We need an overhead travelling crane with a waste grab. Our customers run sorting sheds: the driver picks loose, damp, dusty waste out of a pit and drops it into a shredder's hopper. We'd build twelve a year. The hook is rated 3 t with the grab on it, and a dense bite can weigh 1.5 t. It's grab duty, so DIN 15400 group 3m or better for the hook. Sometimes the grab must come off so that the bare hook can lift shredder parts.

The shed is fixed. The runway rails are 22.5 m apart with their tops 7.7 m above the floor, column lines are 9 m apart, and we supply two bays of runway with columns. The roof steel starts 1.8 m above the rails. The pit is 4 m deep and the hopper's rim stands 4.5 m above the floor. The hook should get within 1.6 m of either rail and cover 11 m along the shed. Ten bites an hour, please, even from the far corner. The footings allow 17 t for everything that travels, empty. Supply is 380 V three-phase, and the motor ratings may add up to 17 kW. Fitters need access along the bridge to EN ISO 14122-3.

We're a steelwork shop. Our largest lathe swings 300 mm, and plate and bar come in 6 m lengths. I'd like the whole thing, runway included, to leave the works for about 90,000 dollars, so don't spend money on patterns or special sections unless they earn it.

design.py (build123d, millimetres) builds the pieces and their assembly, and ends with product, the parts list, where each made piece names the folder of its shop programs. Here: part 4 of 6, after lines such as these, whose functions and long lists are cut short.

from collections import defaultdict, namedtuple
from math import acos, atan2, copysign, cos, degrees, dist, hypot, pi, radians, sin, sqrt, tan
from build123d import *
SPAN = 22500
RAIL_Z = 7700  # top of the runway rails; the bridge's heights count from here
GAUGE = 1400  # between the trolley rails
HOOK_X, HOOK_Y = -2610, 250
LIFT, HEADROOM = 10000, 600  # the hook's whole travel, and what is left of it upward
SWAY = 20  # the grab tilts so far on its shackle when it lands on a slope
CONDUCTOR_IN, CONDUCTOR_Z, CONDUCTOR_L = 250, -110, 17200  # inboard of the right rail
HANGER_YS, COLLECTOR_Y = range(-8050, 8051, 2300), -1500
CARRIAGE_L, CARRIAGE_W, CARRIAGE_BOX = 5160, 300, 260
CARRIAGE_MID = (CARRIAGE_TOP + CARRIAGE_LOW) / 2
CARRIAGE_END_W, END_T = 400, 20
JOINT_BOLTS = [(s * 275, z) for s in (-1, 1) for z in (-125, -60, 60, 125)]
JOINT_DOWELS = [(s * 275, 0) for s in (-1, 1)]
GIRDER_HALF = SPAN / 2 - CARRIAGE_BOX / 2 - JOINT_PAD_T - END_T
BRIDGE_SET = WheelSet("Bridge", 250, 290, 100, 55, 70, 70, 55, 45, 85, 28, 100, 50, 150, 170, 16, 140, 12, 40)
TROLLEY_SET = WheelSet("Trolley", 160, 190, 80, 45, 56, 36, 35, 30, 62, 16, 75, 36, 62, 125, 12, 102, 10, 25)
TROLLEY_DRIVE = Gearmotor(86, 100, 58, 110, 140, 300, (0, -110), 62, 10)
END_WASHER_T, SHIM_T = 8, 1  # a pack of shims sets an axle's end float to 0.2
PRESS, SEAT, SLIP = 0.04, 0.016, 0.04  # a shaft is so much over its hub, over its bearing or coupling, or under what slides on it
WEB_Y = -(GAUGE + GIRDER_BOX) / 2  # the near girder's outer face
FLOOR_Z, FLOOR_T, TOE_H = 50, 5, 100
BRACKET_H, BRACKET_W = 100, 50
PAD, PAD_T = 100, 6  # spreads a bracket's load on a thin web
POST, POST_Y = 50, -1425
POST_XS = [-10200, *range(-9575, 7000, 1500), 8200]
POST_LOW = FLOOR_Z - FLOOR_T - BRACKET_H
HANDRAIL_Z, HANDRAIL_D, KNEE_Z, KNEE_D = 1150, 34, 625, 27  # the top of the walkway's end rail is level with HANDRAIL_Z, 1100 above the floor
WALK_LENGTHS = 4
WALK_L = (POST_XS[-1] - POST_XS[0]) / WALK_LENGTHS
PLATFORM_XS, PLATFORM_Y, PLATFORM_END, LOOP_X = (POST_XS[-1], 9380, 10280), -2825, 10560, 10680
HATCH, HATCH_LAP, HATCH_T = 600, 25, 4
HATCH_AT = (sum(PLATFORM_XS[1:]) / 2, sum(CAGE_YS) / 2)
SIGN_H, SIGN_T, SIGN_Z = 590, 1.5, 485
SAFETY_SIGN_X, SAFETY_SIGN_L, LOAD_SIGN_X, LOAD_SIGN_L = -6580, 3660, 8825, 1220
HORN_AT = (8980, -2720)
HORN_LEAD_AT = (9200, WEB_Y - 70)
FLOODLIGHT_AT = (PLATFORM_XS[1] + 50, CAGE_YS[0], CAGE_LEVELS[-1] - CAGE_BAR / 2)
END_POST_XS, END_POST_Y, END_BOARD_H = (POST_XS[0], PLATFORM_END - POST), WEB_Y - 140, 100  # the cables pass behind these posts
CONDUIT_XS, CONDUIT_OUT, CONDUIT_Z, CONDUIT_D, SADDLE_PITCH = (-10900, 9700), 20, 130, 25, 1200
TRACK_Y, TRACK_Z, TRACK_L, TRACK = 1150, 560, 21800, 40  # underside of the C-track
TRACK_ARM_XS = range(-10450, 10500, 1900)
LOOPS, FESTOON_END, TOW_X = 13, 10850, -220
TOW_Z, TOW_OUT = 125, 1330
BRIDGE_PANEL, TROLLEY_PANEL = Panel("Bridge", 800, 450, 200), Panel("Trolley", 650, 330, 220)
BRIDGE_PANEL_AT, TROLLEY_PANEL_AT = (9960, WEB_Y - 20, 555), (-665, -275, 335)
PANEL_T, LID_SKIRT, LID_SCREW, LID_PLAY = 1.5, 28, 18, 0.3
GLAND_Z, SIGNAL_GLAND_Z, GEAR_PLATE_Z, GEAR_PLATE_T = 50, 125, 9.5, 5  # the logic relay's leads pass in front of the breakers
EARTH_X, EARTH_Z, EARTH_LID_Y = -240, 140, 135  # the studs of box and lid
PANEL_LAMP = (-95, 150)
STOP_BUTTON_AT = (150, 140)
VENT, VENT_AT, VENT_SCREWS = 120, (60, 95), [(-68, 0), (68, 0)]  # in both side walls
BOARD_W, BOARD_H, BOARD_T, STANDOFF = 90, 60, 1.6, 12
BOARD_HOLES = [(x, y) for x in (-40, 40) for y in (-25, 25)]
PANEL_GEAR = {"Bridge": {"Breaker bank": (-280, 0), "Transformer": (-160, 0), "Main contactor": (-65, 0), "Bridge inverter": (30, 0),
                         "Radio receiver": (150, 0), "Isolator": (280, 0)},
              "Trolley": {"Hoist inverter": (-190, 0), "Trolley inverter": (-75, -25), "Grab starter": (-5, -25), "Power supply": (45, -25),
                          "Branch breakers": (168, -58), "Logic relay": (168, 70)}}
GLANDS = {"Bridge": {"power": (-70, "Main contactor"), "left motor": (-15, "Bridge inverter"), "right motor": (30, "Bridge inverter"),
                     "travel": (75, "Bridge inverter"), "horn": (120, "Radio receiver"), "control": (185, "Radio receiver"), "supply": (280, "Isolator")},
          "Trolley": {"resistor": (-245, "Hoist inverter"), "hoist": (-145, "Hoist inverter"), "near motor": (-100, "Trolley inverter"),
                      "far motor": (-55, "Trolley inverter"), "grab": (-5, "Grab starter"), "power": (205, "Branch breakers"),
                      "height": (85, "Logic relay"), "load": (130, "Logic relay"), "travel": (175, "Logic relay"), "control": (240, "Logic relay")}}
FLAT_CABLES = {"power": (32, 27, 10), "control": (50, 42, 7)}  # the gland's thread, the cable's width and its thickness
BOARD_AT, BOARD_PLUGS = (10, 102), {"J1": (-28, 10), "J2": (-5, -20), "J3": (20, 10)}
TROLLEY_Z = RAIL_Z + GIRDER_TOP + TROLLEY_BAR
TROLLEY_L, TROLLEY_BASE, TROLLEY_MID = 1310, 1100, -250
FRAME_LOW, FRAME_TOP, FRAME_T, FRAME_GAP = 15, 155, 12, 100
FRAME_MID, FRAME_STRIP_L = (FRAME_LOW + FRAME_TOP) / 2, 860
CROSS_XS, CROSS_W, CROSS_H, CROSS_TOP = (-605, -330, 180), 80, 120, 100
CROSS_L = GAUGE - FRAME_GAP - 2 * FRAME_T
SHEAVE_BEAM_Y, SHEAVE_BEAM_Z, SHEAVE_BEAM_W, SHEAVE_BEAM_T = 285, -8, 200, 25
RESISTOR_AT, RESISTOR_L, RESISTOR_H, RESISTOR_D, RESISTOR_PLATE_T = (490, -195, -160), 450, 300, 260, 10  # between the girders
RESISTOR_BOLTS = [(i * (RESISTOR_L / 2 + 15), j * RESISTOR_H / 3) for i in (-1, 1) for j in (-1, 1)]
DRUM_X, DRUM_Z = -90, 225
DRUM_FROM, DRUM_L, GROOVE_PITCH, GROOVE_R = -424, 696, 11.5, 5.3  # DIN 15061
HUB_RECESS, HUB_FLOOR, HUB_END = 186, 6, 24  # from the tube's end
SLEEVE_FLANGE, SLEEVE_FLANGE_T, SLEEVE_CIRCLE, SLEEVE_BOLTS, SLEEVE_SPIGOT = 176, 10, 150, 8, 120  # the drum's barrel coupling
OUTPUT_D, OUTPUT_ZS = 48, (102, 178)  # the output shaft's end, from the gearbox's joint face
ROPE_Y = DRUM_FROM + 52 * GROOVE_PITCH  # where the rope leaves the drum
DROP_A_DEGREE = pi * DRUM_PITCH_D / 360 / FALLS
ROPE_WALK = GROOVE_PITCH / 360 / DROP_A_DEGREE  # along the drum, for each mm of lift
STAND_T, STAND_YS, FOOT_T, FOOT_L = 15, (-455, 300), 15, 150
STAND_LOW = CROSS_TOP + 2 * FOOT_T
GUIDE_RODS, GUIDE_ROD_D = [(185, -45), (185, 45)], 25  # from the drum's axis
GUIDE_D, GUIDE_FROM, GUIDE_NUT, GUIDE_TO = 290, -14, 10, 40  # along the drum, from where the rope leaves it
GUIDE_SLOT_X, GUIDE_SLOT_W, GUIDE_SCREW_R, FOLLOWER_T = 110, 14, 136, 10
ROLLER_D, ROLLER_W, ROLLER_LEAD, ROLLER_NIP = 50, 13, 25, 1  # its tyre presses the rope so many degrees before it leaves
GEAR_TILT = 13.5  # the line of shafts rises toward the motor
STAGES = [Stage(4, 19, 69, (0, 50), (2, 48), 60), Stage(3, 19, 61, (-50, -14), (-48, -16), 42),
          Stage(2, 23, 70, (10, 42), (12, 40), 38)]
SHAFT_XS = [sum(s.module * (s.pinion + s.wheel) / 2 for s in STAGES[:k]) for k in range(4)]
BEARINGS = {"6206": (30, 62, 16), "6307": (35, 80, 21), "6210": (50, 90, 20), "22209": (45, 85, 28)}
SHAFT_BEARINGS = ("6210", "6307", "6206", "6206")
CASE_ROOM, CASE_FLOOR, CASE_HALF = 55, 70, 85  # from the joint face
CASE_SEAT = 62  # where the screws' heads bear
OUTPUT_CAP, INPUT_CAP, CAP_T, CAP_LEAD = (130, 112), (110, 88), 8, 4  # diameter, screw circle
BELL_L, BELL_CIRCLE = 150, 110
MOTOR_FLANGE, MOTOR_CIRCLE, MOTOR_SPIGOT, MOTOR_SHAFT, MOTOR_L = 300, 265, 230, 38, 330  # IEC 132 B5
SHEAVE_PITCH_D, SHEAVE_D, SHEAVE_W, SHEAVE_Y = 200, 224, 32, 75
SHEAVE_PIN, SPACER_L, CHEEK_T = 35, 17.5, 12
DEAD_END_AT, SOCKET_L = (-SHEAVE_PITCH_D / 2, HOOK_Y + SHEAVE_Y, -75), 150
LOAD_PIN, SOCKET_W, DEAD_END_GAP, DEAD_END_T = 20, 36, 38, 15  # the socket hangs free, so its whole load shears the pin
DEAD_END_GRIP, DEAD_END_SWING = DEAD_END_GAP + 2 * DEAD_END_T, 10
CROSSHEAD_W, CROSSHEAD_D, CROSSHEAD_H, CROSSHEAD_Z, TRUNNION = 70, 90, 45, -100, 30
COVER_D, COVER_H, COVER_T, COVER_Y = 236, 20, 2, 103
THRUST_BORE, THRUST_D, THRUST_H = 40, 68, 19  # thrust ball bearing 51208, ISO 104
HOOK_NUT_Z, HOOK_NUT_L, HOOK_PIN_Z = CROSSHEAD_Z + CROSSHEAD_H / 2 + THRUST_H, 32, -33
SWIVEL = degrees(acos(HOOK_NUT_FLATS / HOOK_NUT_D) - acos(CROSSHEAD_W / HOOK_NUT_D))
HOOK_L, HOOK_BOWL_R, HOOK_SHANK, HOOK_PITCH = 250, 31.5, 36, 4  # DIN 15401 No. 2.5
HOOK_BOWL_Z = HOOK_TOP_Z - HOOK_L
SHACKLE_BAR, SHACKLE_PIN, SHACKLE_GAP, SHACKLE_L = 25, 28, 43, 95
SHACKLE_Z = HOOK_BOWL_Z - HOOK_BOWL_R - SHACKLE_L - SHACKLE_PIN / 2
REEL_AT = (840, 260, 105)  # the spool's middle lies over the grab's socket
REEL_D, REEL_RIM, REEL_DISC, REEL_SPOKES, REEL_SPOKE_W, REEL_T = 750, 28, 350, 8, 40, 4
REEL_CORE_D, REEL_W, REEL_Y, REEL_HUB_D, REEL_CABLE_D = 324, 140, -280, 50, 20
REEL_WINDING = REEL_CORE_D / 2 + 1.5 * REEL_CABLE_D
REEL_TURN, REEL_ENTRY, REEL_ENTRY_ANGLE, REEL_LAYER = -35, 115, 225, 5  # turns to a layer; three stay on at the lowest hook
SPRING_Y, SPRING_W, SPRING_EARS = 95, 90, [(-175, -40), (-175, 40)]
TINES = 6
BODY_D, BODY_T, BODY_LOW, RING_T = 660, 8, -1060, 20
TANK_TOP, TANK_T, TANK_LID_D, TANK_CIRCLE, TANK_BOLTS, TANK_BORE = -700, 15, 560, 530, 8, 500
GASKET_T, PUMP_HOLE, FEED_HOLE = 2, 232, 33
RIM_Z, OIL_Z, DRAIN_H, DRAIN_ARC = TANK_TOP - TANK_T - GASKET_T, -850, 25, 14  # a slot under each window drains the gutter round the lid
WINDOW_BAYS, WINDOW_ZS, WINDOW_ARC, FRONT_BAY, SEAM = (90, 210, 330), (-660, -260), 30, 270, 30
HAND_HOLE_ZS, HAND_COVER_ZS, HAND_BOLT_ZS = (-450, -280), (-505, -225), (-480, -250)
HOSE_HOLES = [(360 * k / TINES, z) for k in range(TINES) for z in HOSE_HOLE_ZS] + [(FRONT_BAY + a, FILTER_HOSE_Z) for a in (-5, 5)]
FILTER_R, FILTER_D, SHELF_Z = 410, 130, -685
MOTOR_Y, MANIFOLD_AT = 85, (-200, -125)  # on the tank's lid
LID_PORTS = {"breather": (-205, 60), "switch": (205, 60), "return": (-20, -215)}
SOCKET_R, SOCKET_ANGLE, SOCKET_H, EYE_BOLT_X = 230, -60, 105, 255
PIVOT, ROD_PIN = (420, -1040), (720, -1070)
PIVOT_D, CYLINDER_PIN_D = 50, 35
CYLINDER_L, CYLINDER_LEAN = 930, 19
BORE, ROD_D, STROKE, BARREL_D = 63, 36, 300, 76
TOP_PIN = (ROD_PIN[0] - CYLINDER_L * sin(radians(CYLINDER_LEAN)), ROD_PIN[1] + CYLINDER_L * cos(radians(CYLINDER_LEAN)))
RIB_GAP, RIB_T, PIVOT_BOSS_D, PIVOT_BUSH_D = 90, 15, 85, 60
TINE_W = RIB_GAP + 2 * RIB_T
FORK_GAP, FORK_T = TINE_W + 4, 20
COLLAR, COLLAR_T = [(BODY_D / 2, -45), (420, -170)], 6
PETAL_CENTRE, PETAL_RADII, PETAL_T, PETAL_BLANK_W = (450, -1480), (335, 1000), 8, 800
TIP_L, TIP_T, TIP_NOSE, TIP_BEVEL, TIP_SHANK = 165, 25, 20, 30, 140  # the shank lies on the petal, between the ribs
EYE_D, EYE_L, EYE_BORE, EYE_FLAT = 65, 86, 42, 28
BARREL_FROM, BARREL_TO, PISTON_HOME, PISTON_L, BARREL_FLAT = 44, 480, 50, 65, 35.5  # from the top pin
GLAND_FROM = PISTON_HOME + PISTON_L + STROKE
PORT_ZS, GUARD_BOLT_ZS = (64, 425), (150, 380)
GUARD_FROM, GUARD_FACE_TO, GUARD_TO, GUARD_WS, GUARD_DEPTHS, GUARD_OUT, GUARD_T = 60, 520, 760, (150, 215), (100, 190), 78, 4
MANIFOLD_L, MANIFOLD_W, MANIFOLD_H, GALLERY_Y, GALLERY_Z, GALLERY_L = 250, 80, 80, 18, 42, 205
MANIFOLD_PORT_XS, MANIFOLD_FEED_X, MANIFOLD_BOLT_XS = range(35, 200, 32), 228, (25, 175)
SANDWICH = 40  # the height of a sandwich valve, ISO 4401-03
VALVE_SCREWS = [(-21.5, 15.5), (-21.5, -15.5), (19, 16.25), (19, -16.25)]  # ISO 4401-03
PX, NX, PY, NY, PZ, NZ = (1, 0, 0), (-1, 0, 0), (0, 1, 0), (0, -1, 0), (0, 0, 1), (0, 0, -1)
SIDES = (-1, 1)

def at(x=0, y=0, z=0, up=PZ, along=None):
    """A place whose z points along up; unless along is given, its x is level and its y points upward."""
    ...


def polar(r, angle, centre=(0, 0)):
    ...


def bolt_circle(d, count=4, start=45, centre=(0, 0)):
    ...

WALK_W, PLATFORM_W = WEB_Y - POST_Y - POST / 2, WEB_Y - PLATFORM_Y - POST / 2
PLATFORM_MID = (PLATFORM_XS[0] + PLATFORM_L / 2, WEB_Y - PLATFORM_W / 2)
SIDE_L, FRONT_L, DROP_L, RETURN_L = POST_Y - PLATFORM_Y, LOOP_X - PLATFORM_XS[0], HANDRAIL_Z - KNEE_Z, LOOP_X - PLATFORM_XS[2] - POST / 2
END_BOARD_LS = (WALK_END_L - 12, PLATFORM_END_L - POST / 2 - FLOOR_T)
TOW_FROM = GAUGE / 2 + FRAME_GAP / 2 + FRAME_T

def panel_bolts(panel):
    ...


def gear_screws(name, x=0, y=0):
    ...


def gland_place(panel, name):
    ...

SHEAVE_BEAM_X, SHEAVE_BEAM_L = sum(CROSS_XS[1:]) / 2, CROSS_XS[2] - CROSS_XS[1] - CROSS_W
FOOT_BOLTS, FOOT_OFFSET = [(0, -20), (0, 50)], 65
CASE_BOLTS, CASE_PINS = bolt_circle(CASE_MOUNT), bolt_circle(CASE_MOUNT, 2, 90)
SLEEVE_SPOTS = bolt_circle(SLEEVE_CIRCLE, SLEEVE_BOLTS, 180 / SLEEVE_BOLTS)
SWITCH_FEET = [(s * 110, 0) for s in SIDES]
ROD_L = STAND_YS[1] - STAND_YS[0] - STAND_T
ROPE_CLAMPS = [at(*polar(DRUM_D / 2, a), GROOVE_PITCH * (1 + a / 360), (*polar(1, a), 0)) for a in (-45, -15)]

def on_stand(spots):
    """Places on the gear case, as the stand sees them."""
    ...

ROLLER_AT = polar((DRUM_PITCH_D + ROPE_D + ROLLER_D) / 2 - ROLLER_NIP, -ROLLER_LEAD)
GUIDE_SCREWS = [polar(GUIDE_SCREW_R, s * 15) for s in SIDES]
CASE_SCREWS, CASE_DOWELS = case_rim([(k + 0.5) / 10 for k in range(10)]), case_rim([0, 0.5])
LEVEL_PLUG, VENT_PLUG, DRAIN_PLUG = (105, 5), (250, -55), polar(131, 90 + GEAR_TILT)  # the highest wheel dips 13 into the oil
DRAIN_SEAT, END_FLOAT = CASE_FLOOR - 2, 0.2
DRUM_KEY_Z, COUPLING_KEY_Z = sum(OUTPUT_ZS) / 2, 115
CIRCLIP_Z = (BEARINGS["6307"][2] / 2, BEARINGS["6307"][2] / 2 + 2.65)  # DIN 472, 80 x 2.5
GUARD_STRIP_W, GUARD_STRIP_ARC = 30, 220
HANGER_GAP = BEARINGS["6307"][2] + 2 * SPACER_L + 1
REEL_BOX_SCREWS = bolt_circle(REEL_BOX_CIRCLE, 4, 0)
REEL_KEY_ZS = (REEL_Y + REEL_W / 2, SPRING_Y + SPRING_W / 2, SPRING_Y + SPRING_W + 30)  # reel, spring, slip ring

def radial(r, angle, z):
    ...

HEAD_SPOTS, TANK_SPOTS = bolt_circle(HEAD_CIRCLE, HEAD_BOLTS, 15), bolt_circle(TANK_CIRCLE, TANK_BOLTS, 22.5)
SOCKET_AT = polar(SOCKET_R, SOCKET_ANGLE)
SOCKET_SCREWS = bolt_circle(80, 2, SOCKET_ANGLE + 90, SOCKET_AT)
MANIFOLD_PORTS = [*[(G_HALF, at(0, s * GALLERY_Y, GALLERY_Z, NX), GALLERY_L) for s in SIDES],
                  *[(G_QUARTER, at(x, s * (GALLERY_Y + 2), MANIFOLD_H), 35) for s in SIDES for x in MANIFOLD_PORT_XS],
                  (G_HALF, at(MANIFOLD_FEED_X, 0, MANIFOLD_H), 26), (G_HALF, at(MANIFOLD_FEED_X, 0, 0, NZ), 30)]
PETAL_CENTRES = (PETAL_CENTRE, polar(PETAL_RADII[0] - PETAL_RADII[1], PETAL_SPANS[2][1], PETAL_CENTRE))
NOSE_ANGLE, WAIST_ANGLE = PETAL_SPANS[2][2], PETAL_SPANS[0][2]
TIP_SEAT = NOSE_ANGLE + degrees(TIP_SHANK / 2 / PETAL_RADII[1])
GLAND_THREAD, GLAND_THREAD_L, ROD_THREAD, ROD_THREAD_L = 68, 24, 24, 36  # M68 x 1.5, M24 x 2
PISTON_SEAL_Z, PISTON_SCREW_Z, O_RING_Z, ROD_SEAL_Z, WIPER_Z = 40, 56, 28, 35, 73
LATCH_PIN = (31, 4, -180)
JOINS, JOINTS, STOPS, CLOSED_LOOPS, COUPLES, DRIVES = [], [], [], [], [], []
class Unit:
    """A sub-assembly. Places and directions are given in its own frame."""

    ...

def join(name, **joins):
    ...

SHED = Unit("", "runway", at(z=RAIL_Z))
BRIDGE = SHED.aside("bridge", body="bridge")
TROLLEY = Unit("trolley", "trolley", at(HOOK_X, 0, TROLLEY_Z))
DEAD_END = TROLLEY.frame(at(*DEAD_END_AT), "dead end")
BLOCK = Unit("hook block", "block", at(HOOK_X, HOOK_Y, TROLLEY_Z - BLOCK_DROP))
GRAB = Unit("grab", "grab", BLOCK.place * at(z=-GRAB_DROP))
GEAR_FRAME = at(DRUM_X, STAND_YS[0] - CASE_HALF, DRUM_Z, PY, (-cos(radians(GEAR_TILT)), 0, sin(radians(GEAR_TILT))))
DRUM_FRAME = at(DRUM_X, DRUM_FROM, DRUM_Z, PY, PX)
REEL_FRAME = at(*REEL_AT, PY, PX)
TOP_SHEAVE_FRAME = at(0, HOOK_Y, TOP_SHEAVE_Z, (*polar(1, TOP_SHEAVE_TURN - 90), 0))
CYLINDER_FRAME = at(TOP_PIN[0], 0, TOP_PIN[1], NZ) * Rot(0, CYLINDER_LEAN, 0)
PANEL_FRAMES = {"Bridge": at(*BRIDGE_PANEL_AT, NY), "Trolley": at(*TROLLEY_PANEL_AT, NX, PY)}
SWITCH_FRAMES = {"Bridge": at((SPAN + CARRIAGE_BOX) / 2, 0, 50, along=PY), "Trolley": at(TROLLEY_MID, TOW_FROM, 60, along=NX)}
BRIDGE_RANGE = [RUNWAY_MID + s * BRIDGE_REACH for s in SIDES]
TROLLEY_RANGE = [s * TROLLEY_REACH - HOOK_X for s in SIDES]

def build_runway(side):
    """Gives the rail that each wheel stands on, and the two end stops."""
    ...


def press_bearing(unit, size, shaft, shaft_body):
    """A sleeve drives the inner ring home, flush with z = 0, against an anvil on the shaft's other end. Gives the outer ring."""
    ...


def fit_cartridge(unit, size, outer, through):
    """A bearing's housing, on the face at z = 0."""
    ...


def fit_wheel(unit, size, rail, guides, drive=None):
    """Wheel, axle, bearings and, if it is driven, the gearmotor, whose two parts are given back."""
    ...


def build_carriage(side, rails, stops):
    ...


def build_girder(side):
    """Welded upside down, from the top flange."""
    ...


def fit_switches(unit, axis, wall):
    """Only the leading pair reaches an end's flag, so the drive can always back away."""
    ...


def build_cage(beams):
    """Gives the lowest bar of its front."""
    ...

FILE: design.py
def build_walkway(web):
    """Brackets, floors, guardrails, signs and the cage, welded to the near girder."""
    put, under = BRIDGE.put, FLOOR_Z - FLOOR_T

    def bracket(piece, x):
        pad = put("Weld pad", at(x, WEB_Y, under - PAD / 2, NY), weld=web(x))
        return put(piece, at(x + BRACKET_W / 2, WEB_Y - PAD_T, under - BRACKET_H / 2, NY, PZ), weld=pad)

    def within(copies, x0, x1):
        return [name for x, name in copies.items() if x0 <= x <= x1]

    beams = {x: bracket("Platform beam", x) for x in PLATFORM_XS}
    brackets = {x: beams.get(x) or bracket("Walkway bracket", x) for x in POST_XS}
    sill = build_cage(beams)
    lengths = [(POST_XS[0] + k * WALK_L, POST_XS[0] + (k + 1) * WALK_L) for k in range(WALK_LENGTHS)]
    decks = [put("Walkway floor", at((x0 + x1) / 2, WEB_Y, under, along=NY), NY, 600, weld=within(brackets, x0, x1) + web(x0, x1)) for x0, x1 in lengths]
    floor = put("Platform floor", at(*PLATFORM_MID, under), NY, PLATFORM_W + 100, weld=[*beams.values(), *web(PLATFORM_END)])
    put("Conduit", at(0, WEB_Y, CONDUIT_Z, NY), travel=30, weld=web(*CONDUIT_XS))
    posts = {x: put("Post", at(x, POST_Y, POST_LOW), NY, weld=brackets[x]) for x in POST_XS[:-1]}
    foot = put("Weld pad", at(POST_XS[-1] + POST / 2, POST_Y - POST / 2, FLOOR_Z), weld=floor)
    corner = posts[POST_XS[-1]] = put("Corner post", at(POST_XS[-1], POST_Y, FLOOR_Z + PAD_T), weld=foot)
    front = [put("Post" if k else "Platform post", at(x, PLATFORM_Y, POST_LOW), NY, weld=beams[x]) for k, x in enumerate(PLATFORM_XS)]
    open_ends = []
    for piece, dx, y, z in (("Knee rail", 0, POST_Y + (POST + KNEE_D) / 2, KNEE_Z), ("Handrail", -POST / 2, POST_Y, HANDRAIL_Z)):
        tubes = []
        for x0, x1 in lengths:
            tubes.append(put(piece, at(x0 + dx, y, z, PX), PZ, 600, weld=within(posts, x0, x1) + tubes[-1:]))
        open_ends.append((piece, at(POST_XS[0] + dx, y, z, NX), tubes[0]))
    left, edge = PLATFORM_XS[0], PLATFORM_Y + POST / 2
    put("Front toe board", at(PLATFORM_MID[0], edge, FLOOR_Z + TOE_H / 2, PY), weld=floor)
    put("Side toe board", at(left, (POST_Y + PLATFORM_Y + FLOOR_T) / 2, FLOOR_Z + TOE_H / 2, PX), weld=[floor, corner])
    knee = put("Front knee rail", at(left + 5, edge + KNEE_D / 2, KNEE_Z, PX), PY, weld=front)
    open_ends.append(("Knee rail", at(PLATFORM_XS[2] + 5, edge + KNEE_D / 2, KNEE_Z, PX), knee))
    put("Side knee rail", at(left - 11, edge, KNEE_Z, PY), NX, weld=[front[0], corner])
    put("Side handrail", at(left, edge, HANDRAIL_Z, PY), PZ, weld=[front[0], corner])
    rail = put("Front handrail", at(left + POST / 2, PLATFORM_Y, HANDRAIL_Z, PX), PZ, weld=front)
    back = put("Loop return", at(LOOP_X - RETURN_L, PLATFORM_Y, KNEE_Z, PX), weld=front[2])
    put("Loop drop", at(LOOP_X, PLATFORM_Y, HANDRAIL_Z, NZ), PX, weld=[rail, back])
    face = END_POST_Y - POST / 2
    guards = [("Walkway", decks[0], {HANDRAIL_Z - HANDRAIL_D / 2: posts[POST_XS[0]], KNEE_Z + HANDRAIL_D: posts[POST_XS[0]]}),
              ("Platform", floor, {HANDRAIL_Z: rail, KNEE_Z: back})]
    for s, x, length, (end, deck, meets) in zip(SIDES, END_POST_XS, END_BOARD_LS, guards):
        pad = put("Weld pad", at(x - s * POST / 2, face + PAD / 2, FLOOR_Z), weld=deck)
        post = put("Corner post", at(x, END_POST_Y, FLOOR_Z + PAD_T), weld=pad)
        put(f"{end} end board", at(x, face - length / 2, FLOOR_Z + END_BOARD_H / 2, (-s, 0, 0)), travel=100, weld=[deck, post])
        for z, other in meets.items():
            put(f"{end} end rail", at(x, face, z, NY), weld=[post, other])
            BRIDGE.detour((60 * s, 0, 0), (0, 30, 0), (0, 0, 1000))
    put("Safety sign", at(SAFETY_SIGN_X, POST_Y - POST / 2, SIGN_Z, NY), weld=within(posts, SAFETY_SIGN_X - SAFETY_SIGN_L / 2, SAFETY_SIGN_X + SAFETY_SIGN_L / 2))
    put("Capacity sign", at(LOAD_SIGN_X, PLATFORM_Y - POST / 2, SIGN_Z, NY), weld=front[:2])

    hinge_x = HATCH_AT[0] - HATCH / 2 - HATCH_LAP - 9
    lid = put("Hatch", at(*HATCH_AT, FLOOR_Z), body="hatch")
    for s in SIDES:
        place = at(hinge_x, HATCH_AT[1] + s * 200, FLOOR_Z + 8, NY)
        BRIDGE.step([BRIDGE.copy("Hinge foot", place, weld=floor), BRIDGE.copy("Hinge leaf", place, "hatch", weld=lid)], PZ, 100)
    BRIDGE.joint("hatch", "hinge", NY, (hinge_x, HATCH_AT[1], FLOOR_Z + 8), range=[0, 181], holds_by="hand")
    STOPS.extend({"joint": "hatch", "at": angle, "between": [lid, floor]} for angle in (0, 181))
    BRIDGE.step([BRIDGE.copy(piece, at(*HORN_AT, under, NZ)) for piece in ("Horn", "Beacon")], NZ, 300)
    BRIDGE.bolts("Screw M6x20", bolt_circle(70, 2, 0, HORN_AT), FLOOR_Z)
    BRIDGE.step([BRIDGE.copy("Floodlight stirrup", at(*FLOODLIGHT_AT), weld=sill), BRIDGE.copy("Floodlight", at(*FLOODLIGHT_AT))], NZ, 100)
    put("Cable gland", at(*HORN_LEAD_AT, FLOOR_Z), travel=80)
    put("Lock nut M25", at(*HORN_LEAD_AT, under, NZ), travel=40)
    for piece, place, tube in open_ends:
        put(f"{piece} plug", place, travel=30, press=tube)


CARRIER_XS = [FESTOON_END + (HOOK_X + TOW_X - FESTOON_END) * k / LOOPS for k in range(LOOPS + 1)]


def build_festoon(web):
    for x in TRACK_ARM_XS:
        root = BRIDGE.frame(at(x, -WEB_Y, TRACK_Z + TRACK + 32, PY))
        root.put("Track arm", at(z=PAD_T), weld=root.put("Weld pad", weld=web(x)))
    unit = BRIDGE.aside("festoon", at(0, TRACK_Y, TRACK_Z))
    track = unit.put("Festoon track")
    for k in range(LOOPS - 1, 0, -1):
        name = unit.joint(f"carrier {k}", "slide", PX, (CARRIER_XS[k], 0, TRACK / 2), range=[v * k / LOOPS for v in TROLLEY_RANGE])
        unit.put("Cable carrier", at(CARRIER_XS[k]), PX, FESTOON_END - CARRIER_XS[k] + 100, name)
        COUPLES.append({"follows": name, "drive": "trolley", "ratio": k / LOOPS, "cable": True})
    unit.put("Festoon end clamp", at(FESTOON_END), PX, 100, clamp=track)
    BRIDGE.mount(unit, PY, 400)
    BRIDGE.bolts("Bolt M8x50", [(x, TRACK_Y) for x in TRACK_ARM_XS], TRACK_Z + TRACK + 52)


def weld_panel_rails(parent, panel, carrier):
    for x, _ in panel_bolts(panel)[::2]:
        parent.put(f"{panel.name} panel rail", PANEL_FRAMES[panel.name] * at(x, 0, -20), travel=15, weld=carrier)


def fit_panel(parent, panel):
    unit = parent.frame(PANEL_FRAMES[panel.name])
    box, lid = unit.aside("panel box"), unit.aside("panel lid", at(z=panel.d + PANEL_T + 2, up=NZ))
    lid_screws = {s: [at(s * panel.w / 2, k * panel.h / 4, panel.d + PANEL_T + 2 - LID_SCREW, (s, 0, 0)) for k in SIDES] for s in SIDES}
    behind = at(z=-PANEL_T, up=NZ)

    def through_wall(owner, piece, places, travel=40, size=25):
        owner.row(piece, places, travel)
        owner.row(f"Lock nut M{size}", [place * behind for place in places], travel)

    def earth(wall, sheet):
        wall.put("Earth stud", way=NZ, travel=30, press=sheet)
        wall.put("Earth lug", at(z=PANEL_T), travel=30)
        wall.put("Nut M6", at(z=PANEL_T + 1), travel=30)

    shell = box.put(f"{panel.name} panel box")
    for places in lid_screws.values():
        box.row("Clinch nut", [place * behind for place in places], 30, press=shell)
    through_wall(box, "Cable gland", [gland_place(panel, name) for name in GLANDS[panel.name] if name not in FLAT_CABLES])
    for name, (size, *_) in FLAT_CABLES.items():
        through_wall(box, f"Flat gland M{size}", [gland_place(panel, name)], size=size)
    earth(box.frame(at(EARTH_X, panel.h / 2, EARTH_Z, NY)), shell)
    cover = lid.put(f"{panel.name} panel lid")
    earth(lid.frame(at(EARTH_X, -EARTH_LID_Y)), cover)
    lid.put(f"{panel.name} lid gasket", at(z=PANEL_T), glue=cover)
    if panel is TROLLEY_PANEL:
        through_wall(box, "Warning lamp", [at(-panel.w / 2, *PANEL_LAMP, NX)])
    else:
        through_wall(lid, "Stop button", [at(STOP_BUTTON_AT[0], -STOP_BUTTON_AT[1], 0, NZ)])
        through_wall(lid, "Isolator handle", [at(*PANEL_GEAR["Bridge"]["Isolator"], up=NZ)], 120)
    unit.mount(box, PZ, 300)
    unit.bolts("Plate spacer", panel_bolts(panel), PANEL_T, 300)
    gear = unit.aside("switchgear", at(z=GEAR_PLATE_Z))
    plate = gear.put(f"{panel.name} gear plate")
    for name, spot in PANEL_GEAR[panel.name].items():
        gear.put(name, at(*spot, GEAR_PLATE_T))
        gear.bolts("Screw M5x10", gear_screws(name, *spot), GEAR_PLATE_T + 4)
    if panel is TROLLEY_PANEL:
        board = gear.frame(at(*BOARD_AT))
        board.row("Standoff", [at(*p) for p in BOARD_HOLES], press=plate)
        board.put("Valve board", at(z=STANDOFF))
        board.bolts("Screw M3x6", BOARD_HOLES, STANDOFF + BOARD_T)
    unit.mount(gear, PZ, 300)
    unit.bolts("Bolt M8x25", panel_bolts(panel), GEAR_PLATE_Z + GEAR_PLATE_T, 300)
    for s, piece in zip(SIDES, ("Outlet grille", "Filter fan")):
        wall = unit.frame(at(s * panel.w / 2, *VENT_AT, (s, 0, 0)))
        wall.put(piece, travel=60)
        wall.frame(behind).bolts("Screw M5x12", VENT_SCREWS, 0, 20)
    unit.mount(lid, PZ, 100)
    if panel is BRIDGE_PANEL:  # over the guardrail, and clear of the box with the isolator's shaft
        unit.detour((0, 0, 150), (0, 1000, 0))
    for places in lid_screws.values():
        unit.row("Screw M5x8", [place * at(z=PANEL_T + LID_PLAY) for place in places], 30)


def build_bridge():
    """Gives what the trolley needs: its rails and its end stops."""
    runways = {s: build_runway(s) for s in SIDES}
    carriages = {s: build_carriage(s, *runways[s]) for s in SIDES}
    girders = {s: build_girder(s) for s in SIDES}
    BRIDGE.mount(carriages[-1][0], PZ, 1000)
    for s in SIDES:
        BRIDGE.mount(girders[s][0], PX, 1000)
    BRIDGE.mount(carriages[1][0], PX, 1000)
    for end in SIDES:
        for s in SIDES:
            face = BRIDGE.frame(at(end * GIRDER_HALF, s * GAUGE / 2, CARRIAGE_MID, (-end, 0, 0)))
            face.row("Dowel 20x40", [at(*p, -2 * END_T) for p in JOINT_DOWELS], press=carriages[end][1][s])
            face.bolts("Bolt M20x40", JOINT_BOLTS, 0)
    weld_panel_rails(BRIDGE, BRIDGE_PANEL, girders[-1][1](BRIDGE_PANEL_AT[0]))
    build_walkway(girders[-1][1])
    build_festoon(girders[1][1])
    fit_panel(BRIDGE, BRIDGE_PANEL)
    SHED.joint("bridge", "slide", PY, range=BRIDGE_RANGE, lifts_off=True)
    SHED.mount(BRIDGE, PZ, 2000)
    site = SHED.frame(at(SPAN / 2, COLLECTOR_Y), "bridge")
    site.put("Collector arm", at(-CARRIAGE_BOX / 2, 0, 0, NY), NX, 250, weld=carriages[1][2])
    shoe = site.frame(at(-CONDUCTOR_IN, 0, CONDUCTOR_Z - 110))
    shoe.put("Collector", way=NZ)
    shoe.frame(at(up=NY)).bolts("Bolt M10x30", bolt_circle(40, 2, 0), 10)
    return {s: girders[s][2] for s in SIDES}, {s: girders[s][3] for s in SIDES}


def fit_sheave(unit, name, way):
    """A sheave with its bearing, circlip and spacers, about z = 0."""
    sheave = unit.aside(name, body=name)
    rim = sheave.put("Sheave")
    _, outer = sheave.bearing("6307", -BEARINGS["6307"][2] / 2, PZ, unit.body)
    join(outer, press=rim)
    sheave.put("Circlip", at(z=CIRCLIP_Z[0]), travel=30, snap=rim)
    for s in SIDES:
        sheave.put("Sheave spacer", at(z=s * CIRCLIP_Z[0], up=(0, 0, s)), body=unit.body)
    unit.mount(sheave, way, 300)
    unit.joint(name, "hinge")


def fit_bell(unit, use):
    """Bell housing and coupling on the face at z = 0, round a keyed 28 shaft."""
    unit.put(f"{use} bell housing", travel=80)
    unit.bolts("Bolt M10x25", bolt_circle(BELL_CIRCLE), 10, 200)
    return unit.put("Jaw coupling", travel=160, body=f"{use.lower()} rotor")


def build_gearbox(hoist):
    unit = hoist.aside("gearbox", GEAR_FRAME)
    bodies = ("output shaft", "third shaft", "second shaft", "hoist rotor")
    pieces = ("Output shaft", "Third pinion", "Second pinion", "Input pinion")
    case = unit.put("Gear case")
    shafts, wheels, outers, gears = {}, {}, {PZ: [], NZ: []}, unit.aside("gear train")
    for k, size in enumerate(SHAFT_BEARINGS):
        line = gears.frame(at(SHAFT_XS[k]))
        train = line.aside(bodies[k], body=bodies[k])
        shafts[k] = train.put(pieces[k])
        if k < len(STAGES):
            train.put(f"Key {STAGES[k].bore}", at(z=sum(STAGES[k].wheel_z) / 2), PX, press=shafts[k])
            wheels[k] = train.put(("Output wheel", "Second wheel", "First wheel")[k], way=NZ if k == 1 else PZ, press=shafts[k])
        for way, z in ((PZ, CASE_ROOM), (NZ, -CASE_ROOM - BEARINGS[size][2])):  # on the bench, with an anvil under the shaft
            inner, outer = train.bearing(size, z, way, bodies[k], unit.body)
            join(inner, press=shafts[k])
            outers[way].append(outer)
        line.mount(train, PX, 300)
        line.joint(bodies[k], "hinge")
        if k:
            COUPLES.append({"follows": bodies[k], "drive": bodies[k - 1], "ratio": -STAGES[k - 1].wheel / STAGES[k - 1].pinion, "between": [shafts[k], wheels[k - 1]]})
    unit.mount(gears, NZ, 300)  # the wheels overlap, so the four shafts are meshed in a fixture and lowered in as one
    for outer in outers[PZ]:
        join(outer, press=case)
    front = unit.frame(at(up=NZ))
    front.row("Dowel 12x30", [at(*p, -15) for p in CASE_DOWELS], press=case)
    front.put("Gear cover", press=outers[NZ])  # the film of flange sealant under cover and caps is left out
    front.bolts("Screw M8x80", CASE_SCREWS, CASE_SEAT, 120)
    for piece, cap, x in (("Output cap", OUTPUT_CAP, 0), ("Input cap", INPUT_CAP, SHAFT_XS[3])):
        front.put(piece, at(x, 0, CASE_HALF))
        front.bolts("Screw M6x16", bolt_circle(cap[1], centre=(x, 0)), CASE_HALF + CAP_T)
    front.row("Oil plug", [at(*LEVEL_PLUG, CASE_HALF), at(*DRAIN_PLUG, DRAIN_SEAT)])
    front.put("Vent plug", at(*VENT_PLUG, CASE_HALF))
    unit.put("Output seal", at(z=CASE_HALF - 8), press=case)
    unit.put("Input seal", at(SHAFT_XS[3], 0, CASE_HALF - 12), press=case)
    unit.row("Dowel 12x30", [at(*p, CASE_HALF - 15) for p in CASE_PINS], press=case)
    unit.put("Key 48", at(z=DRUM_KEY_Z), PX, 30, bodies[0], press=shafts[0])
    unit.put("Key 28", at(SHAFT_XS[3], 0, COUPLING_KEY_Z), PX, 30, "hoist rotor", press=shafts[3])
    return unit, shafts[3]


def build_hoist():
    hoist = TROLLEY.aside("hoist")
    faces = [hoist.frame(at(DRUM_X, y + STAND_T, DRUM_Z, NY)) for y in STAND_YS]

    def stand(piece, y):
        unit = hoist.aside(piece.lower())
        plate = unit.put(piece, at(DRUM_X, y + STAND_T, DRUM_Z, NY))
        for x in CROSS_XS[1:]:
            unit.put("Stand foot", at(x, y + STAND_T / 2 + FOOT_OFFSET, STAND_LOW - FOOT_T), NZ, weld=plate)
        hoist.mount(unit, PY, 200)

    stand("Gear stand", STAND_YS[0])
    gearbox, input_shaft = build_gearbox(hoist)
    hoist.mount(gearbox, NY, 200)
    faces[0].row("Screw M12x30", [at(*p, 0.06, NZ) for p in on_stand(CASE_BOLTS)])

    keyed, tip = Rot(0, 0, 180 + GEAR_TILT), hoist.frame(GEAR_FRAME * at(z=OUTPUT_ZS[1] + 1), "output shaft")
    crown = hoist.put("Coupling hub", DRUM_FRAME * keyed, travel=100, body=tip.body, press="Output shaft-1")
    tip.put("Coupling washer", travel=60)
    tip.put("Bolt M16x30", at(z=END_WASHER_T), travel=60)
    drum = hoist.aside("drum", DRUM_FRAME, "drum")
    tube, near = drum.put("Drum tube"), drum.frame(keyed)
    near.put("Drum hub", way=NZ, weld=tube)
    journal = drum.put("Drum journal", at(z=DRUM_L), weld=drum.put("Drum disc", at(z=DRUM_L), weld=tube))
    COUPLES.insert(0, {"follows": tip.body, "drive": "drum", "ratio": 1, "between": [crown, near.put("Coupling sleeve", way=NZ)]})
    near.row("Bolt M10x25", [at(*spot, HUB_FLOOR - SLEEVE_FLANGE_T, NZ) for spot in SLEEVE_SPOTS])
    for place in ROPE_CLAMPS:
        drum.put("Rope clamp", place)
        drum.put("Bolt M10x30", place * at(z=13))
    hoist.mount(drum, PY, 200)
    hoist.frame(DRUM_FRAME).joint("drum", "hinge", range=[-HEADROOM / DROP_A_DEGREE, (LIFT - HEADROOM) / DROP_A_DEGREE])

    line = hoist.frame(DRUM_FRAME * at(z=ROPE_Y - DRUM_FROM))
    guide = line.frame(at(), line.joint("rope guide", "slide", NZ, (*GUIDE_RODS[0], GUIDE_TO), range=[-HEADROOM * ROPE_WALK, (LIFT - HEADROOM) * ROPE_WALK]))
    ring = guide.put("Rope guide", travel=19 * GROOVE_PITCH)
    guide.steps[-1].update(lead=GROOVE_PITCH, at=guide.point(0, 0, 0))
    follower = guide.put("Guide follower", at(z=GUIDE_TO))
    guide.bolts("Screw M6x20", GUIDE_SCREWS, GUIDE_TO + FOLLOWER_T)
    guide.put("Pressure roller", at(*ROLLER_AT, -ROLLER_W / 2), PX, 50)
    guide.put("Shoulder screw", at(*ROLLER_AT, GUIDE_TO, NZ), travel=80)
    line.row("Guide rod", [at(*spot, STAND_YS[1] - ROD_L - ROPE_Y) for spot in GUIDE_RODS], ROD_L)
    COUPLES.append({"follows": "rope guide", "drive": "drum", "ratio": GROOVE_PITCH / 360, "between": [ring, tube]})

    stand("Drum stand", STAND_YS[1])
    faces[0].bolts("Bolt M12x35", GUIDE_RODS, STAND_T)
    faces[1].row("Bolt M12x35", [at(*p, 0, NZ) for p in GUIDE_RODS])
    far = faces[1].frame(at(up=NZ))
    fit_cartridge(far, BRIDGE_SET, press_bearing(far, BRIDGE_SET, journal, "drum"), True)
    far.step([far.copy("Geared switch"), far.copy("Geared switch shaft", body="drum")], PZ, 100)
    far.bolts("Bolt M8x50", SWITCH_FEET, 38)
    TROLLEY.mount(hoist, PZ, 500)
    feet = [(x, y + STAND_T / 2 + FOOT_OFFSET + dy) for x in CROSS_XS[1:] for y in STAND_YS for _, dy in FOOT_BOLTS]
    TROLLEY.bolts("Washer M12", feet, STAND_LOW)
    TROLLEY.bolts("Bolt M12x30", feet, STAND_LOW + 2.5)

    bell = TROLLEY.frame(GEAR_FRAME * at(SHAFT_XS[3], 0, CASE_HALF))
    join(fit_bell(bell, "Hoist"), press=input_shaft)
    motor = bell.frame(at(z=BELL_L))
    stator, rotor = motor.copy("Hoist motor stator"), motor.copy("Hoist motor rotor", body="hoist rotor", press="Jaw coupling-1")
    rest = [motor.copy(piece) for piece in ("Hoist brake", "Hoist motor cowl", "Hoist terminal box")]
    motor.step([stator, rotor, motor.copy("Hoist brake disc", at(z=MOTOR_L + 8), "hoist rotor"), *rest], PZ, 100)
    motor.bolts("Bolt M12x30", bolt_circle(MOTOR_CIRCLE), 14, 50)
    # 5.5 kW at 1440 rpm through 35.5 : 1 gives 41 rpm at the drum and 8 m/min at the hook
    DRIVES.append({"joint": "drum", "by": [stator, rotor], "rated": 1200, "peak": 1800, "speed": 243, "brake": True})

def fit_reel():
    unit = TROLLEY.frame(REEL_FRAME)
    unit.joint("reel", "hinge")
    turning = unit.frame(Rot(0, 0, REEL_TURN), "reel")
    shaft = turning.put("Reel shaft", travel=340)
    for up in (PZ, NZ):
        face = unit.frame(at(z=up[2] * TROLLEY_SET.face, up=up))
        fit_cartridge(face, TROLLEY_SET, press_bearing(face, TROLLEY_SET, shaft, "reel"), True)
    for z in REEL_KEY_ZS:
        turning.put("Key 25", at(z=z), PX, 30, press=shaft)
    spool = turning.aside("reel", at(z=REEL_Y))
    hub = spool.put("Reel hub")
    spool.put("Set screw M8x10", at(SLIP / 2 - 22.5, 0, REEL_W / 2, NX), travel=30)
    core = spool.put("Reel core", at(z=REEL_T) * Rot(0, 0, REEL_ENTRY_ANGLE), weld=spool.put("Reel flange", way=NZ, weld=hub))
    spool.put("Reel flange", at(z=REEL_W - REEL_T), weld=[hub, core])
    spool.put("Reel grommet", radial(REEL_CORE_D / 2, REEL_ENTRY_ANGLE, REEL_ENTRY), travel=40)
    turning.mount(spool, NZ, 150)
    unit.detour((0, 0, -REEL_W - 22), (REEL_D, 0, 0))
    turning.put("Shaft bush", at(z=REEL_Y - 10, up=NZ), travel=30, press=shaft)
    turning.put("Reel terminal box", at(z=REEL_Y), NZ, 60)
    turning.row("Screw M5x10", [at(*spot, REEL_Y - 4, NZ) for spot in REEL_BOX_SCREWS], 20)
    unit.step([unit.copy("Reel spring case"), turning.copy("Reel spring arbor")], PZ, 200)
    unit.bolts("Bolt M10x60", SPRING_EARS, 110)
    rings = unit.frame(at(z=SPRING_Y + SPRING_W))
    rings.step([rings.copy("Slip ring case"), rings.copy("Slip ring rotor", Rot(0, 0, REEL_TURN), "reel")], PZ, 100)
    rings.bolts("Screw M6x16", bolt_circle(140, 3), 6)
    COUPLES.append({"follows": "reel", "drive": "hoist", "ratio": -degrees(1 / REEL_WINDING), "cable": True})  # as for its outer layer


def build_trolley(rails, stops):
    put, outer, inner = TROLLEY.put, {}, {}
    axles = {(i, s): at(TROLLEY_MID + i * TROLLEY_BASE / 2, s * GAUGE / 2, TROLLEY_SET.tread / 2, (0, -s, 0), (0, 0, s)) for i in SIDES for s in SIDES}
    ends = {(i, s): at(TROLLEY_MID + i * TROLLEY_L / 2, s * GAUGE / 2, FRAME_MID, (i, 0, 0)) for i, s in axles}
    crosses = []
    for s in SIDES:
        inner[s] = put("Trolley side plate", at(TROLLEY_MID, s * CROSS_L / 2, FRAME_MID, (0, s, 0)), weld=crosses)
        crosses = crosses or [put("Cross member", at(x, -CROSS_L / 2, CROSS_TOP - CROSS_H / 2, PY), weld=inner[s]) for x in CROSS_XS]
        strips = [put("Trolley strip", at(TROLLEY_MID, s * GAUGE / 2, z), (0, s, 0), weld=inner[s]) for z in (FRAME_LOW + 8, FRAME_TOP - 16)]
        outer[s] = put("Trolley side plate", at(TROLLEY_MID, s * (GAUGE + FRAME_GAP) / 2, FRAME_MID, (0, s, 0)), weld=strips)
        for i in SIDES:
            put("Trolley end", ends[i, s], weld=[inner[s], outer[s]])
        put("Trolley torque boss", axles[-1, s] * at(*TROLLEY_DRIVE.lug, TROLLEY_DRIVE.wall), weld=inner[s])
    beam = put("Sheave beam", at(SHEAVE_BEAM_X, SHEAVE_BEAM_Y, SHEAVE_BEAM_Z), NZ, weld=crosses[1:])
    for x, cross in zip(CROSS_XS[1:], crosses[1:]):
        for y in STAND_YS:
            put("Hoist pad", at(x, y + STAND_T / 2 + FOOT_OFFSET, CROSS_TOP), weld=cross)
    top = TROLLEY.frame(TOP_SHEAVE_FRAME)
    hangers = [top.put("Sheave hanger", at(z=z), NY, weld=beam) for z in (-HANGER_GAP / 2 - CHEEK_T, HANGER_GAP / 2)]
    top.put("Top rope guard", at(z=-HANGER_GAP / 2), NY, weld=hangers)
    anchor = TROLLEY.frame(at(*DEAD_END_AT, PY))
    for z in (-DEAD_END_GRIP / 2, DEAD_END_GAP / 2):
        anchor.put("Dead end lug", at(z=z), NY, weld=beam)
    for y in (-FRAME_GAP / 2, FRAME_GAP / 2 + FRAME_T):
        put("Reel bracket", at(REEL_AT[0], REEL_AT[1] + y, REEL_AT[2], NY), PX, weld=crosses[2])
    shield = TROLLEY.frame(at(*RESISTOR_AT, NY))
    shield.put("Resistor bracket", at(z=-RESISTOR_PLATE_T), PX, weld=crosses[2])
    weld_panel_rails(TROLLEY, TROLLEY_PANEL, crosses[0])
    fit_switches(TROLLEY.frame(SWITCH_FRAMES["Trolley"]), "Trolley", outer[1])

    for i, s in axles:
        parts = fit_wheel(TROLLEY.frame(axles[i, s]), TROLLEY_SET, rails[s], s > 0, TROLLEY_DRIVE if i < 0 else None)
        if parts and s < 0:
            DRIVES.append({"joint": "trolley", "by": parts, "rated": 2100, "peak": 3150, "speed": 333, "brake": True})
        pad = put("Trolley buffer", ends[i, s] * at(z=FRAME_T))
        STOPS.append({"joint": "trolley", "at": TROLLEY_RANGE[i > 0], "between": [pad, stops[s][i]]})
    fit_sheave(top, "top sheave", NY)
    top.frame(at(up=NZ, along=NX)).pin("Top sheave pin", SHEAVE_PIN, HANGER_GAP + 2 * CHEEK_T, 90, greased=False)
    anchor.put("Wedge socket", way=NY, body=anchor.joint("dead end", "hinge", range=[-DEAD_END_SWING, DEAD_END_SWING], holds_by="load"))
    anchor.pin("Load pin", LOAD_PIN, DEAD_END_GRIP, 90, greased=False)
    shield.put("Brake resistor", travel=100)
    shield.bolts("Bolt M8x12", RESISTOR_BOLTS, 3)
    build_hoist()
    fit_reel()
    fit_panel(TROLLEY, TROLLEY_PANEL)
    BRIDGE.joint("trolley", "slide", PX, (HOOK_X, 0, TROLLEY_Z - RAIL_Z), range=TROLLEY_RANGE, lifts_off=True)
    SHED.mount(TROLLEY, PZ, 1000)
    site = SHED.frame(at(HOOK_X + TOW_X), "trolley")
    arm = site.put("Tow arm", at(0, TOW_FROM, TROLLEY_Z - RAIL_Z + TOW_Z), PY, 700, weld=outer[1])
    site.put("Tow clamp", at(0, TRACK_Y, TRACK_Z), NY, 100, weld=arm)


def build_block():
    put, top = BLOCK.put, CROSSHEAD_Z + CROSSHEAD_H / 2
    head = put("Crosshead", at(0, 0, CROSSHEAD_Z, PY, PZ))
    hook = put("Hook", way=NZ, body="hook")
    BLOCK.step([BLOCK.copy("Thrust bearing seat", at(z=top)), BLOCK.copy("Thrust bearing race", at(z=top + THRUST_H / 2), "hook")], PZ, 80)
    stop = put("Hook nut", at(z=HOOK_NUT_Z), body="hook")
    put("Spring pin", at(0, -25, HOOK_PIN_Z, PY), body="hook", press=stop)
    cheek = put("Block cheek", at(0, -CROSSHEAD_W / 2, 0, NY, NZ), press=head)
    put("Block pin", at(up=PY))
    put("Block cheek", at(0, CROSSHEAD_W / 2, 0, PY, NZ), press=head)
    for k, s in enumerate(SIDES):
        side = BLOCK.frame(at(up=(0, s, 0)))
        fit_sheave(side.frame(at(z=SHEAVE_Y)), f"block sheave {k + 1}", PZ)
        cover = side.aside(f"cover {k + 1}", at(z=COVER_Y, up=NZ))
        cover.put("Rope guard", at(z=COVER_H - 6) * Rot(0, 0, 90 - GUARD_STRIP_ARC / 2), weld=cover.put("Sheave cover"))
        side.mount(cover, PZ, 100)
        side.put("Washer M16", at(z=COVER_Y + COVER_T))
        side.put("Bolt M16x30", at(z=COVER_Y + COVER_T + END_WASHER_T))
    bow = BLOCK.copy("Shackle", at(0, 0, SHACKLE_Z, PY), "hook", linked=hook)  # it hangs loose in the hook's bowl
    swing = {"at": BLOCK.point(0, 0, HOOK_BOWL_Z - HOOK_BOWL_R + SHACKLE_BAR / 2), "axis": NY, "angle": 20}  # its ears pass the hook's slim point
    BLOCK.steps.append({"put": [bow], "turn": swing, "path": [(0, 0, 20), (22, 0, 48), (150, 0, 0)]})
    put("Hook latch", at(*LATCH_PIN), PY, body="hook")
    put("Screw M5x8", at(*LATCH_PIN, PY) * at(z=2), travel=30, body="hook")
    SHED.mount(BLOCK, NZ, 500)
    DEAD_END.joint("hoist", "cord", NZ, (0, 0, -SOCKET_L), "block", range=[-HEADROOM, LIFT - HEADROOM])
    COUPLES.append({"follows": "hoist", "drive": "drum", "ratio": DROP_A_DEGREE, "drum": "Drum tube-1"})
    BLOCK.joint("swivel", "hinge", PZ, (0, 0, top), "hook", range=[-SWIVEL, SWIVEL])
    STOPS.extend({"joint": "swivel", "at": s * SWIVEL, "between": [stop, cheek]} for s in SIDES)
    BLOCK.frame(at(), "hook").joint("sway", "hinge", PY, (0, 0, SHACKLE_Z), "grab", range=[-SWAY, SWAY], holds_by="load")


def build_power_unit():
    unit = GRAB.aside("power unit", at(z=TANK_TOP))
    pump = unit.frame(at(0, MOTOR_Y, GASKET_T + 16 - BELL_L))
    shaft = pump.step([pump.copy("Pump body"), pump.copy("Pump shaft", body="pump rotor")], PZ, 100)[1]
    coupling = fit_bell(pump, "Pump")
    unit.put("Bell gasket", at(0, MOTOR_Y), NZ)
    unit.put("Tank lid", at(z=-TANK_T), NZ)
    motor = pump.frame(at(z=BELL_L))
    parts = [motor.copy("Grab motor stator"), motor.copy("Grab motor rotor", body="pump rotor")]
    motor.step([*parts, motor.copy("Grab motor cowl"), motor.copy("Grab terminal box")], PZ, 100)
    join(coupling, press=[shaft, parts[1]])
    motor.bolts("Bolt M12x45", bolt_circle(MOTOR_CIRCLE), 14, 50)
    pump.joint("pump rotor", "hinge")
    DRIVES.append({"joint": "pump rotor", "by": parts, "rated": 49, "peak": 110, "speed": 8700, "brake": False})
    block_frame = unit.frame(at(*MANIFOLD_AT, GASKET_T))
    block_frame.put("Manifold gasket", at(MANIFOLD_L / 2, 0, -GASKET_T))
    valves = block_frame.aside("manifold")
    valves.put("Manifold")
    face = valves.frame(at(MANIFOLD_L, 0, GALLERY_Z, PX))
    for k, piece in enumerate(("Relief valve", "Load holding valve", "Solenoid valve")):
        face.put(piece, at(z=SANDWICH * k))
    face.bolts("Valve screw", VALVE_SCREWS, 2 * SANDWICH + 42, 150)
    ports = [mouth for _, mouth, _ in MANIFOLD_PORTS]
    valves.row("Oil plug", ports[:2])
    valves.row("Cylinder fitting", ports[2:-2])
    for port in ports[-2:]:
        valves.put("Hose fitting", port, travel=80)
    block_frame.mount(valves, PZ, 500)
    block_frame.row("Bolt M10x30", [at(x, 0, -TANK_T - GASKET_T, NZ) for x in MANIFOLD_BOLT_XS])
    for piece, port in (("Breather", "breather"), ("Oil switch", "switch"), ("Return pipe", "return")):
        unit.put(piece, at(*LID_PORTS[port]), travel=300)
    GRAB.mount(unit, PZ, 1100)
    GRAB.bolts("Bolt M10x30", TANK_SPOTS, TANK_TOP)


def build_tine(arm, name):
    unit = arm.aside(name, body=name)
    petal = unit.put("Petal")
    (x, z), (dx, dz) = polar(PETAL_RADII[1] + TIP_T, TIP_SEAT, PETAL_CENTRES[1]), polar(1, TIP_SEAT)
    tip = unit.put("Tine tip", at(x, 0, z, (-dx, 0, -dz), (dz, 0, -dx)) * at(TIP_SHANK / 2), NZ, weld=petal)
    ribs = [unit.put("Tine rib", at(0, y, 0, NY), (0, s, 0), 500, weld=[petal, tip]) for s, y in zip(SIDES, (-RIB_GAP / 2, TINE_W / 2))]
    unit.put("Tine back", way=(1, 0, -1), weld=ribs)
    hub = unit.put("Pivot boss", at(PIVOT[0], (FORK_GAP - 1) / 2, PIVOT[1], NY), weld=ribs)
    (x, z), (dx, dz) = polar(PETAL_RADII[0], WAIST_ANGLE, PETAL_CENTRE), polar(1, WAIST_ANGLE)
    for s, rib in zip(SIDES, ribs):
        unit.put("Petal gusset", at(x, s * TINE_W / 2, z, (-s * dz, 0, s * dx), (dx, 0, dz)) * at(z=-PETAL_T / 2), PX, weld=[petal, rib])
    for s in SIDES:
        unit.put("Pivot bush", at(PIVOT[0], s * ((FORK_GAP - 1) / 2 - 50), PIVOT[1], (0, s, 0)), press=hub)
    arm.mount(unit, (1, 0, -1), 600)
    hinge = arm.frame(at(PIVOT[0], 0, PIVOT[1], NY))
    hinge.pin("Pivot pin", PIVOT_D, FORK_GAP + 2 * FORK_T, 90)
    hinge.joint(name, "hinge")


def build_cylinder(arm, tine, k):
    barrel_body, rod_body = f"cylinder {k}", f"rod {k}"
    unit = arm.aside(barrel_body, CYLINDER_FRAME, barrel_body)
    barrel = unit.put("Barrel")  # its bore is ground after the four bosses are welded on, and before the base
    ports = [at(-BARREL_FLAT, 0, z, NX) for z in PORT_ZS]
    unit.row("Port boss", ports, weld=barrel)
    unit.row("Guard boss", [at(BARREL_FLAT, 0, z, PX) for z in GUARD_BOLT_ZS], weld=barrel)
    base = unit.put("Cylinder base", way=NZ, weld=barrel)
    eye = unit.put("Cylinder eye", at(up=PY, along=PZ), NZ, weld=base)
    unit.put("Eye bush", at(0, 1 - EYE_L / 2, 0, PY), press=eye)
    ram = unit.aside("ram", at(z=GLAND_FROM), rod_body)
    rod = ram.put("Piston rod")
    eye = ram.put("Cylinder eye", at(0, 0, CYLINDER_L - GLAND_FROM, PY, NZ), PZ, weld=rod)
    ram.put("Eye bush", at(0, 1 - EYE_L / 2, CYLINDER_L - GLAND_FROM, PY), press=eye)
    head = ram.aside("gland", body=barrel_body)
    gland = head.put("Cylinder gland")
    head.put("Rod seal", at(z=ROD_SEAL_Z + 0.5), travel=60)
    head.put("Wiper", at(z=WIPER_Z + 0.5), travel=30)
    head.put("O ring", at(z=O_RING_Z), NZ, 40)
    ram.mount(head, NZ, 150)
    piston = ram.put("Piston", at(z=-PISTON_L), NZ)
    ram.put("Set screw M6x10", at(ROD_THREAD / 2 + 10, 0, PISTON_SCREW_Z - PISTON_L, PX), travel=30)
    ram.put("Piston seal", at(z=PISTON_SEAL_Z + 0.75 - PISTON_L), NZ, 60)
    unit.mount(ram, PZ, 200)
    unit.row("Cylinder fitting", [port * at(z=20) for port in ports])
    fitted = arm.frame(CYLINDER_FRAME, barrel_body)
    fitted.mount(unit, PZ, 900)
    top, low = arm.frame(at(TOP_PIN[0], 0, TOP_PIN[1], NY)), arm.frame(at(ROD_PIN[0], 0, ROD_PIN[1], NY), tine)
    top.pin("Cylinder pin", CYLINDER_PIN_D, TINE_W, -90)
    build_tine(arm, tine)
    low.pin("Cylinder pin", CYLINDER_PIN_D, TINE_W, 180)
    fitted.put("Cylinder guard", at(GUARD_OUT, 0, 0, NX, PZ), PX)
    fitted.row("Bolt M12x20", [at(GUARD_OUT, 0, z, PX) for z in GUARD_BOLT_ZS])
    top.joint(barrel_body, "hinge")
    fitted.joint(rod_body, "slide", centre=(0, 0, GLAND_FROM), range=[-STROKE, 0])
    CLOSED_LOOPS.append({"between": [rod_body, tine], "at": low.point(0, 0, 0), "axis": low.way(PZ)})
    STOPS.extend([{"joint": rod_body, "at": 0, "between": [piston, gland]}, {"joint": rod_body, "at": -STROKE, "between": [piston, base]}])
    # 140 bar on the 63 bore is 43 kN, and the stroke swings the tine through 60 degrees; 25 L/min shuts all six in 13.5 s.
    DRIVES.append({"joint": rod_body, "by": [barrel, piston], "rated": 43000, "peak": 49000, "speed": 22, "brake": True})


ARMS = [GRAB.frame(Rot(0, 0, 360 * k / TINES)) for k in range(TINES)]


def build_grab():
    put = GRAB.put
    shell = put("Grab shell")
    floor = put("Tank floor", at(z=BODY_LOW), NZ, weld=shell)
    put("Tank rim", at(z=RIM_Z - TANK_T), travel=800, weld=shell)
    ring = put("Head ring", at(z=-RING_T), weld=shell)
    lugs = []
    for arm in ARMS:
        for y in (-FORK_GAP / 2, FORK_GAP / 2 + FORK_T):
            arm.put("Tine lug", at(0, y, 0, NY), PX, weld=[shell, floor])
        lugs.append([arm.put("Cylinder lug", at(0, y, 0, NY), PX, weld=[shell, ring]) for y in (-RIB_GAP / 2, TINE_W / 2)])
        arm.put("Hood", way=PX, weld=lugs[-1])
    dr, dz = COLLAR[1][0] - COLLAR[0][0], COLLAR[1][1] - COLLAR[0][1]
    for k, arm in enumerate(ARMS):
        bay = arm.frame(Rot(0, 0, -180 / TINES))
        bay.put("Collar plate", at(COLLAR[0][0], 0, COLLAR[0][1], (-dz, 0, dr), (dr, 0, dz)), PX, weld=[lugs[k][0], lugs[k - 1][1]])
    front = GRAB.frame(Rot(0, 0, FRONT_BAY))
    front.put("Filter shelf", at(z=SHELF_Z), PX, weld=shell)
    put("Oil plug", at(z=BODY_LOW, up=NZ))
    for spot in HOSE_HOLES:
        put("Hose grommet", radial(BODY_D / 2, *spot), travel=40)
    put("Tank gasket", at(z=RIM_Z), travel=800)
    build_power_unit()
    for k, arm in enumerate(ARMS, 1):
        build_cylinder(arm, f"tine {k}", k)
    front.put("Return filter", at(FILTER_R, 0, SHELF_Z + 8), travel=330)
    front.bolts("Bolt M8x20", bolt_circle(170, 2, 90, (FILTER_R, 0)), SHELF_Z + 18)
    front.put("Hand cover", way=PX)
    front.row("Bolt M8x12", [radial(BODY_D / 2 + 3, 0, z) for z in HAND_BOLT_ZS])
    head = GRAB.aside("head")
    head.put("Grab eye", at(0, 20, RING_T, NY), PZ, weld=head.put("Head cover"))
    head.put("Grab socket", at(*SOCKET_AT, RING_T) * Rot(0, 0, SOCKET_ANGLE))
    head.bolts("Screw M6x16", SOCKET_SCREWS, RING_T + 6)
    head.bolts("Eye bolt", bolt_circle(2 * EYE_BOLT_X, 2, -30), RING_T)
    GRAB.mount(head, PZ, 200)
    GRAB.bolts("Bolt M16x40", HEAD_SPOTS, RING_T)
    SHED.mount(GRAB, NZ, 500)
    site = Unit("", "hook", BLOCK.place * at(0, 0, SHACKLE_Z, PY), SHED.steps)
    pin = site.put("Shackle pin", travel=150)
    site.put("Shackle nut", at(z=-47, up=NZ), travel=50)
    site.put("Spring pin", at(-25, 0, -72, PX), travel=50, press=pin)


def build_crane():
    build_trolley(*build_bridge())
    build_block()
    build_grab()
    first = ["bridge", "trolley", "drum", "dead end", "hoist", "swivel"]
    JOINTS.sort(key=lambda joint: first.index(joint["name"]) if joint["name"] in first else len(first))


# ---- Rope, cables and hoses

def cable(d, *legs, finish="black rubber"):
    return {"d": d, "finish": finish, "through": [point for leg in legs for point in leg]}


def laid(unit, d, *corners, finish="black rubber"):
    return cable(d, unit.run(3.5 * d, *corners), finish=finish)
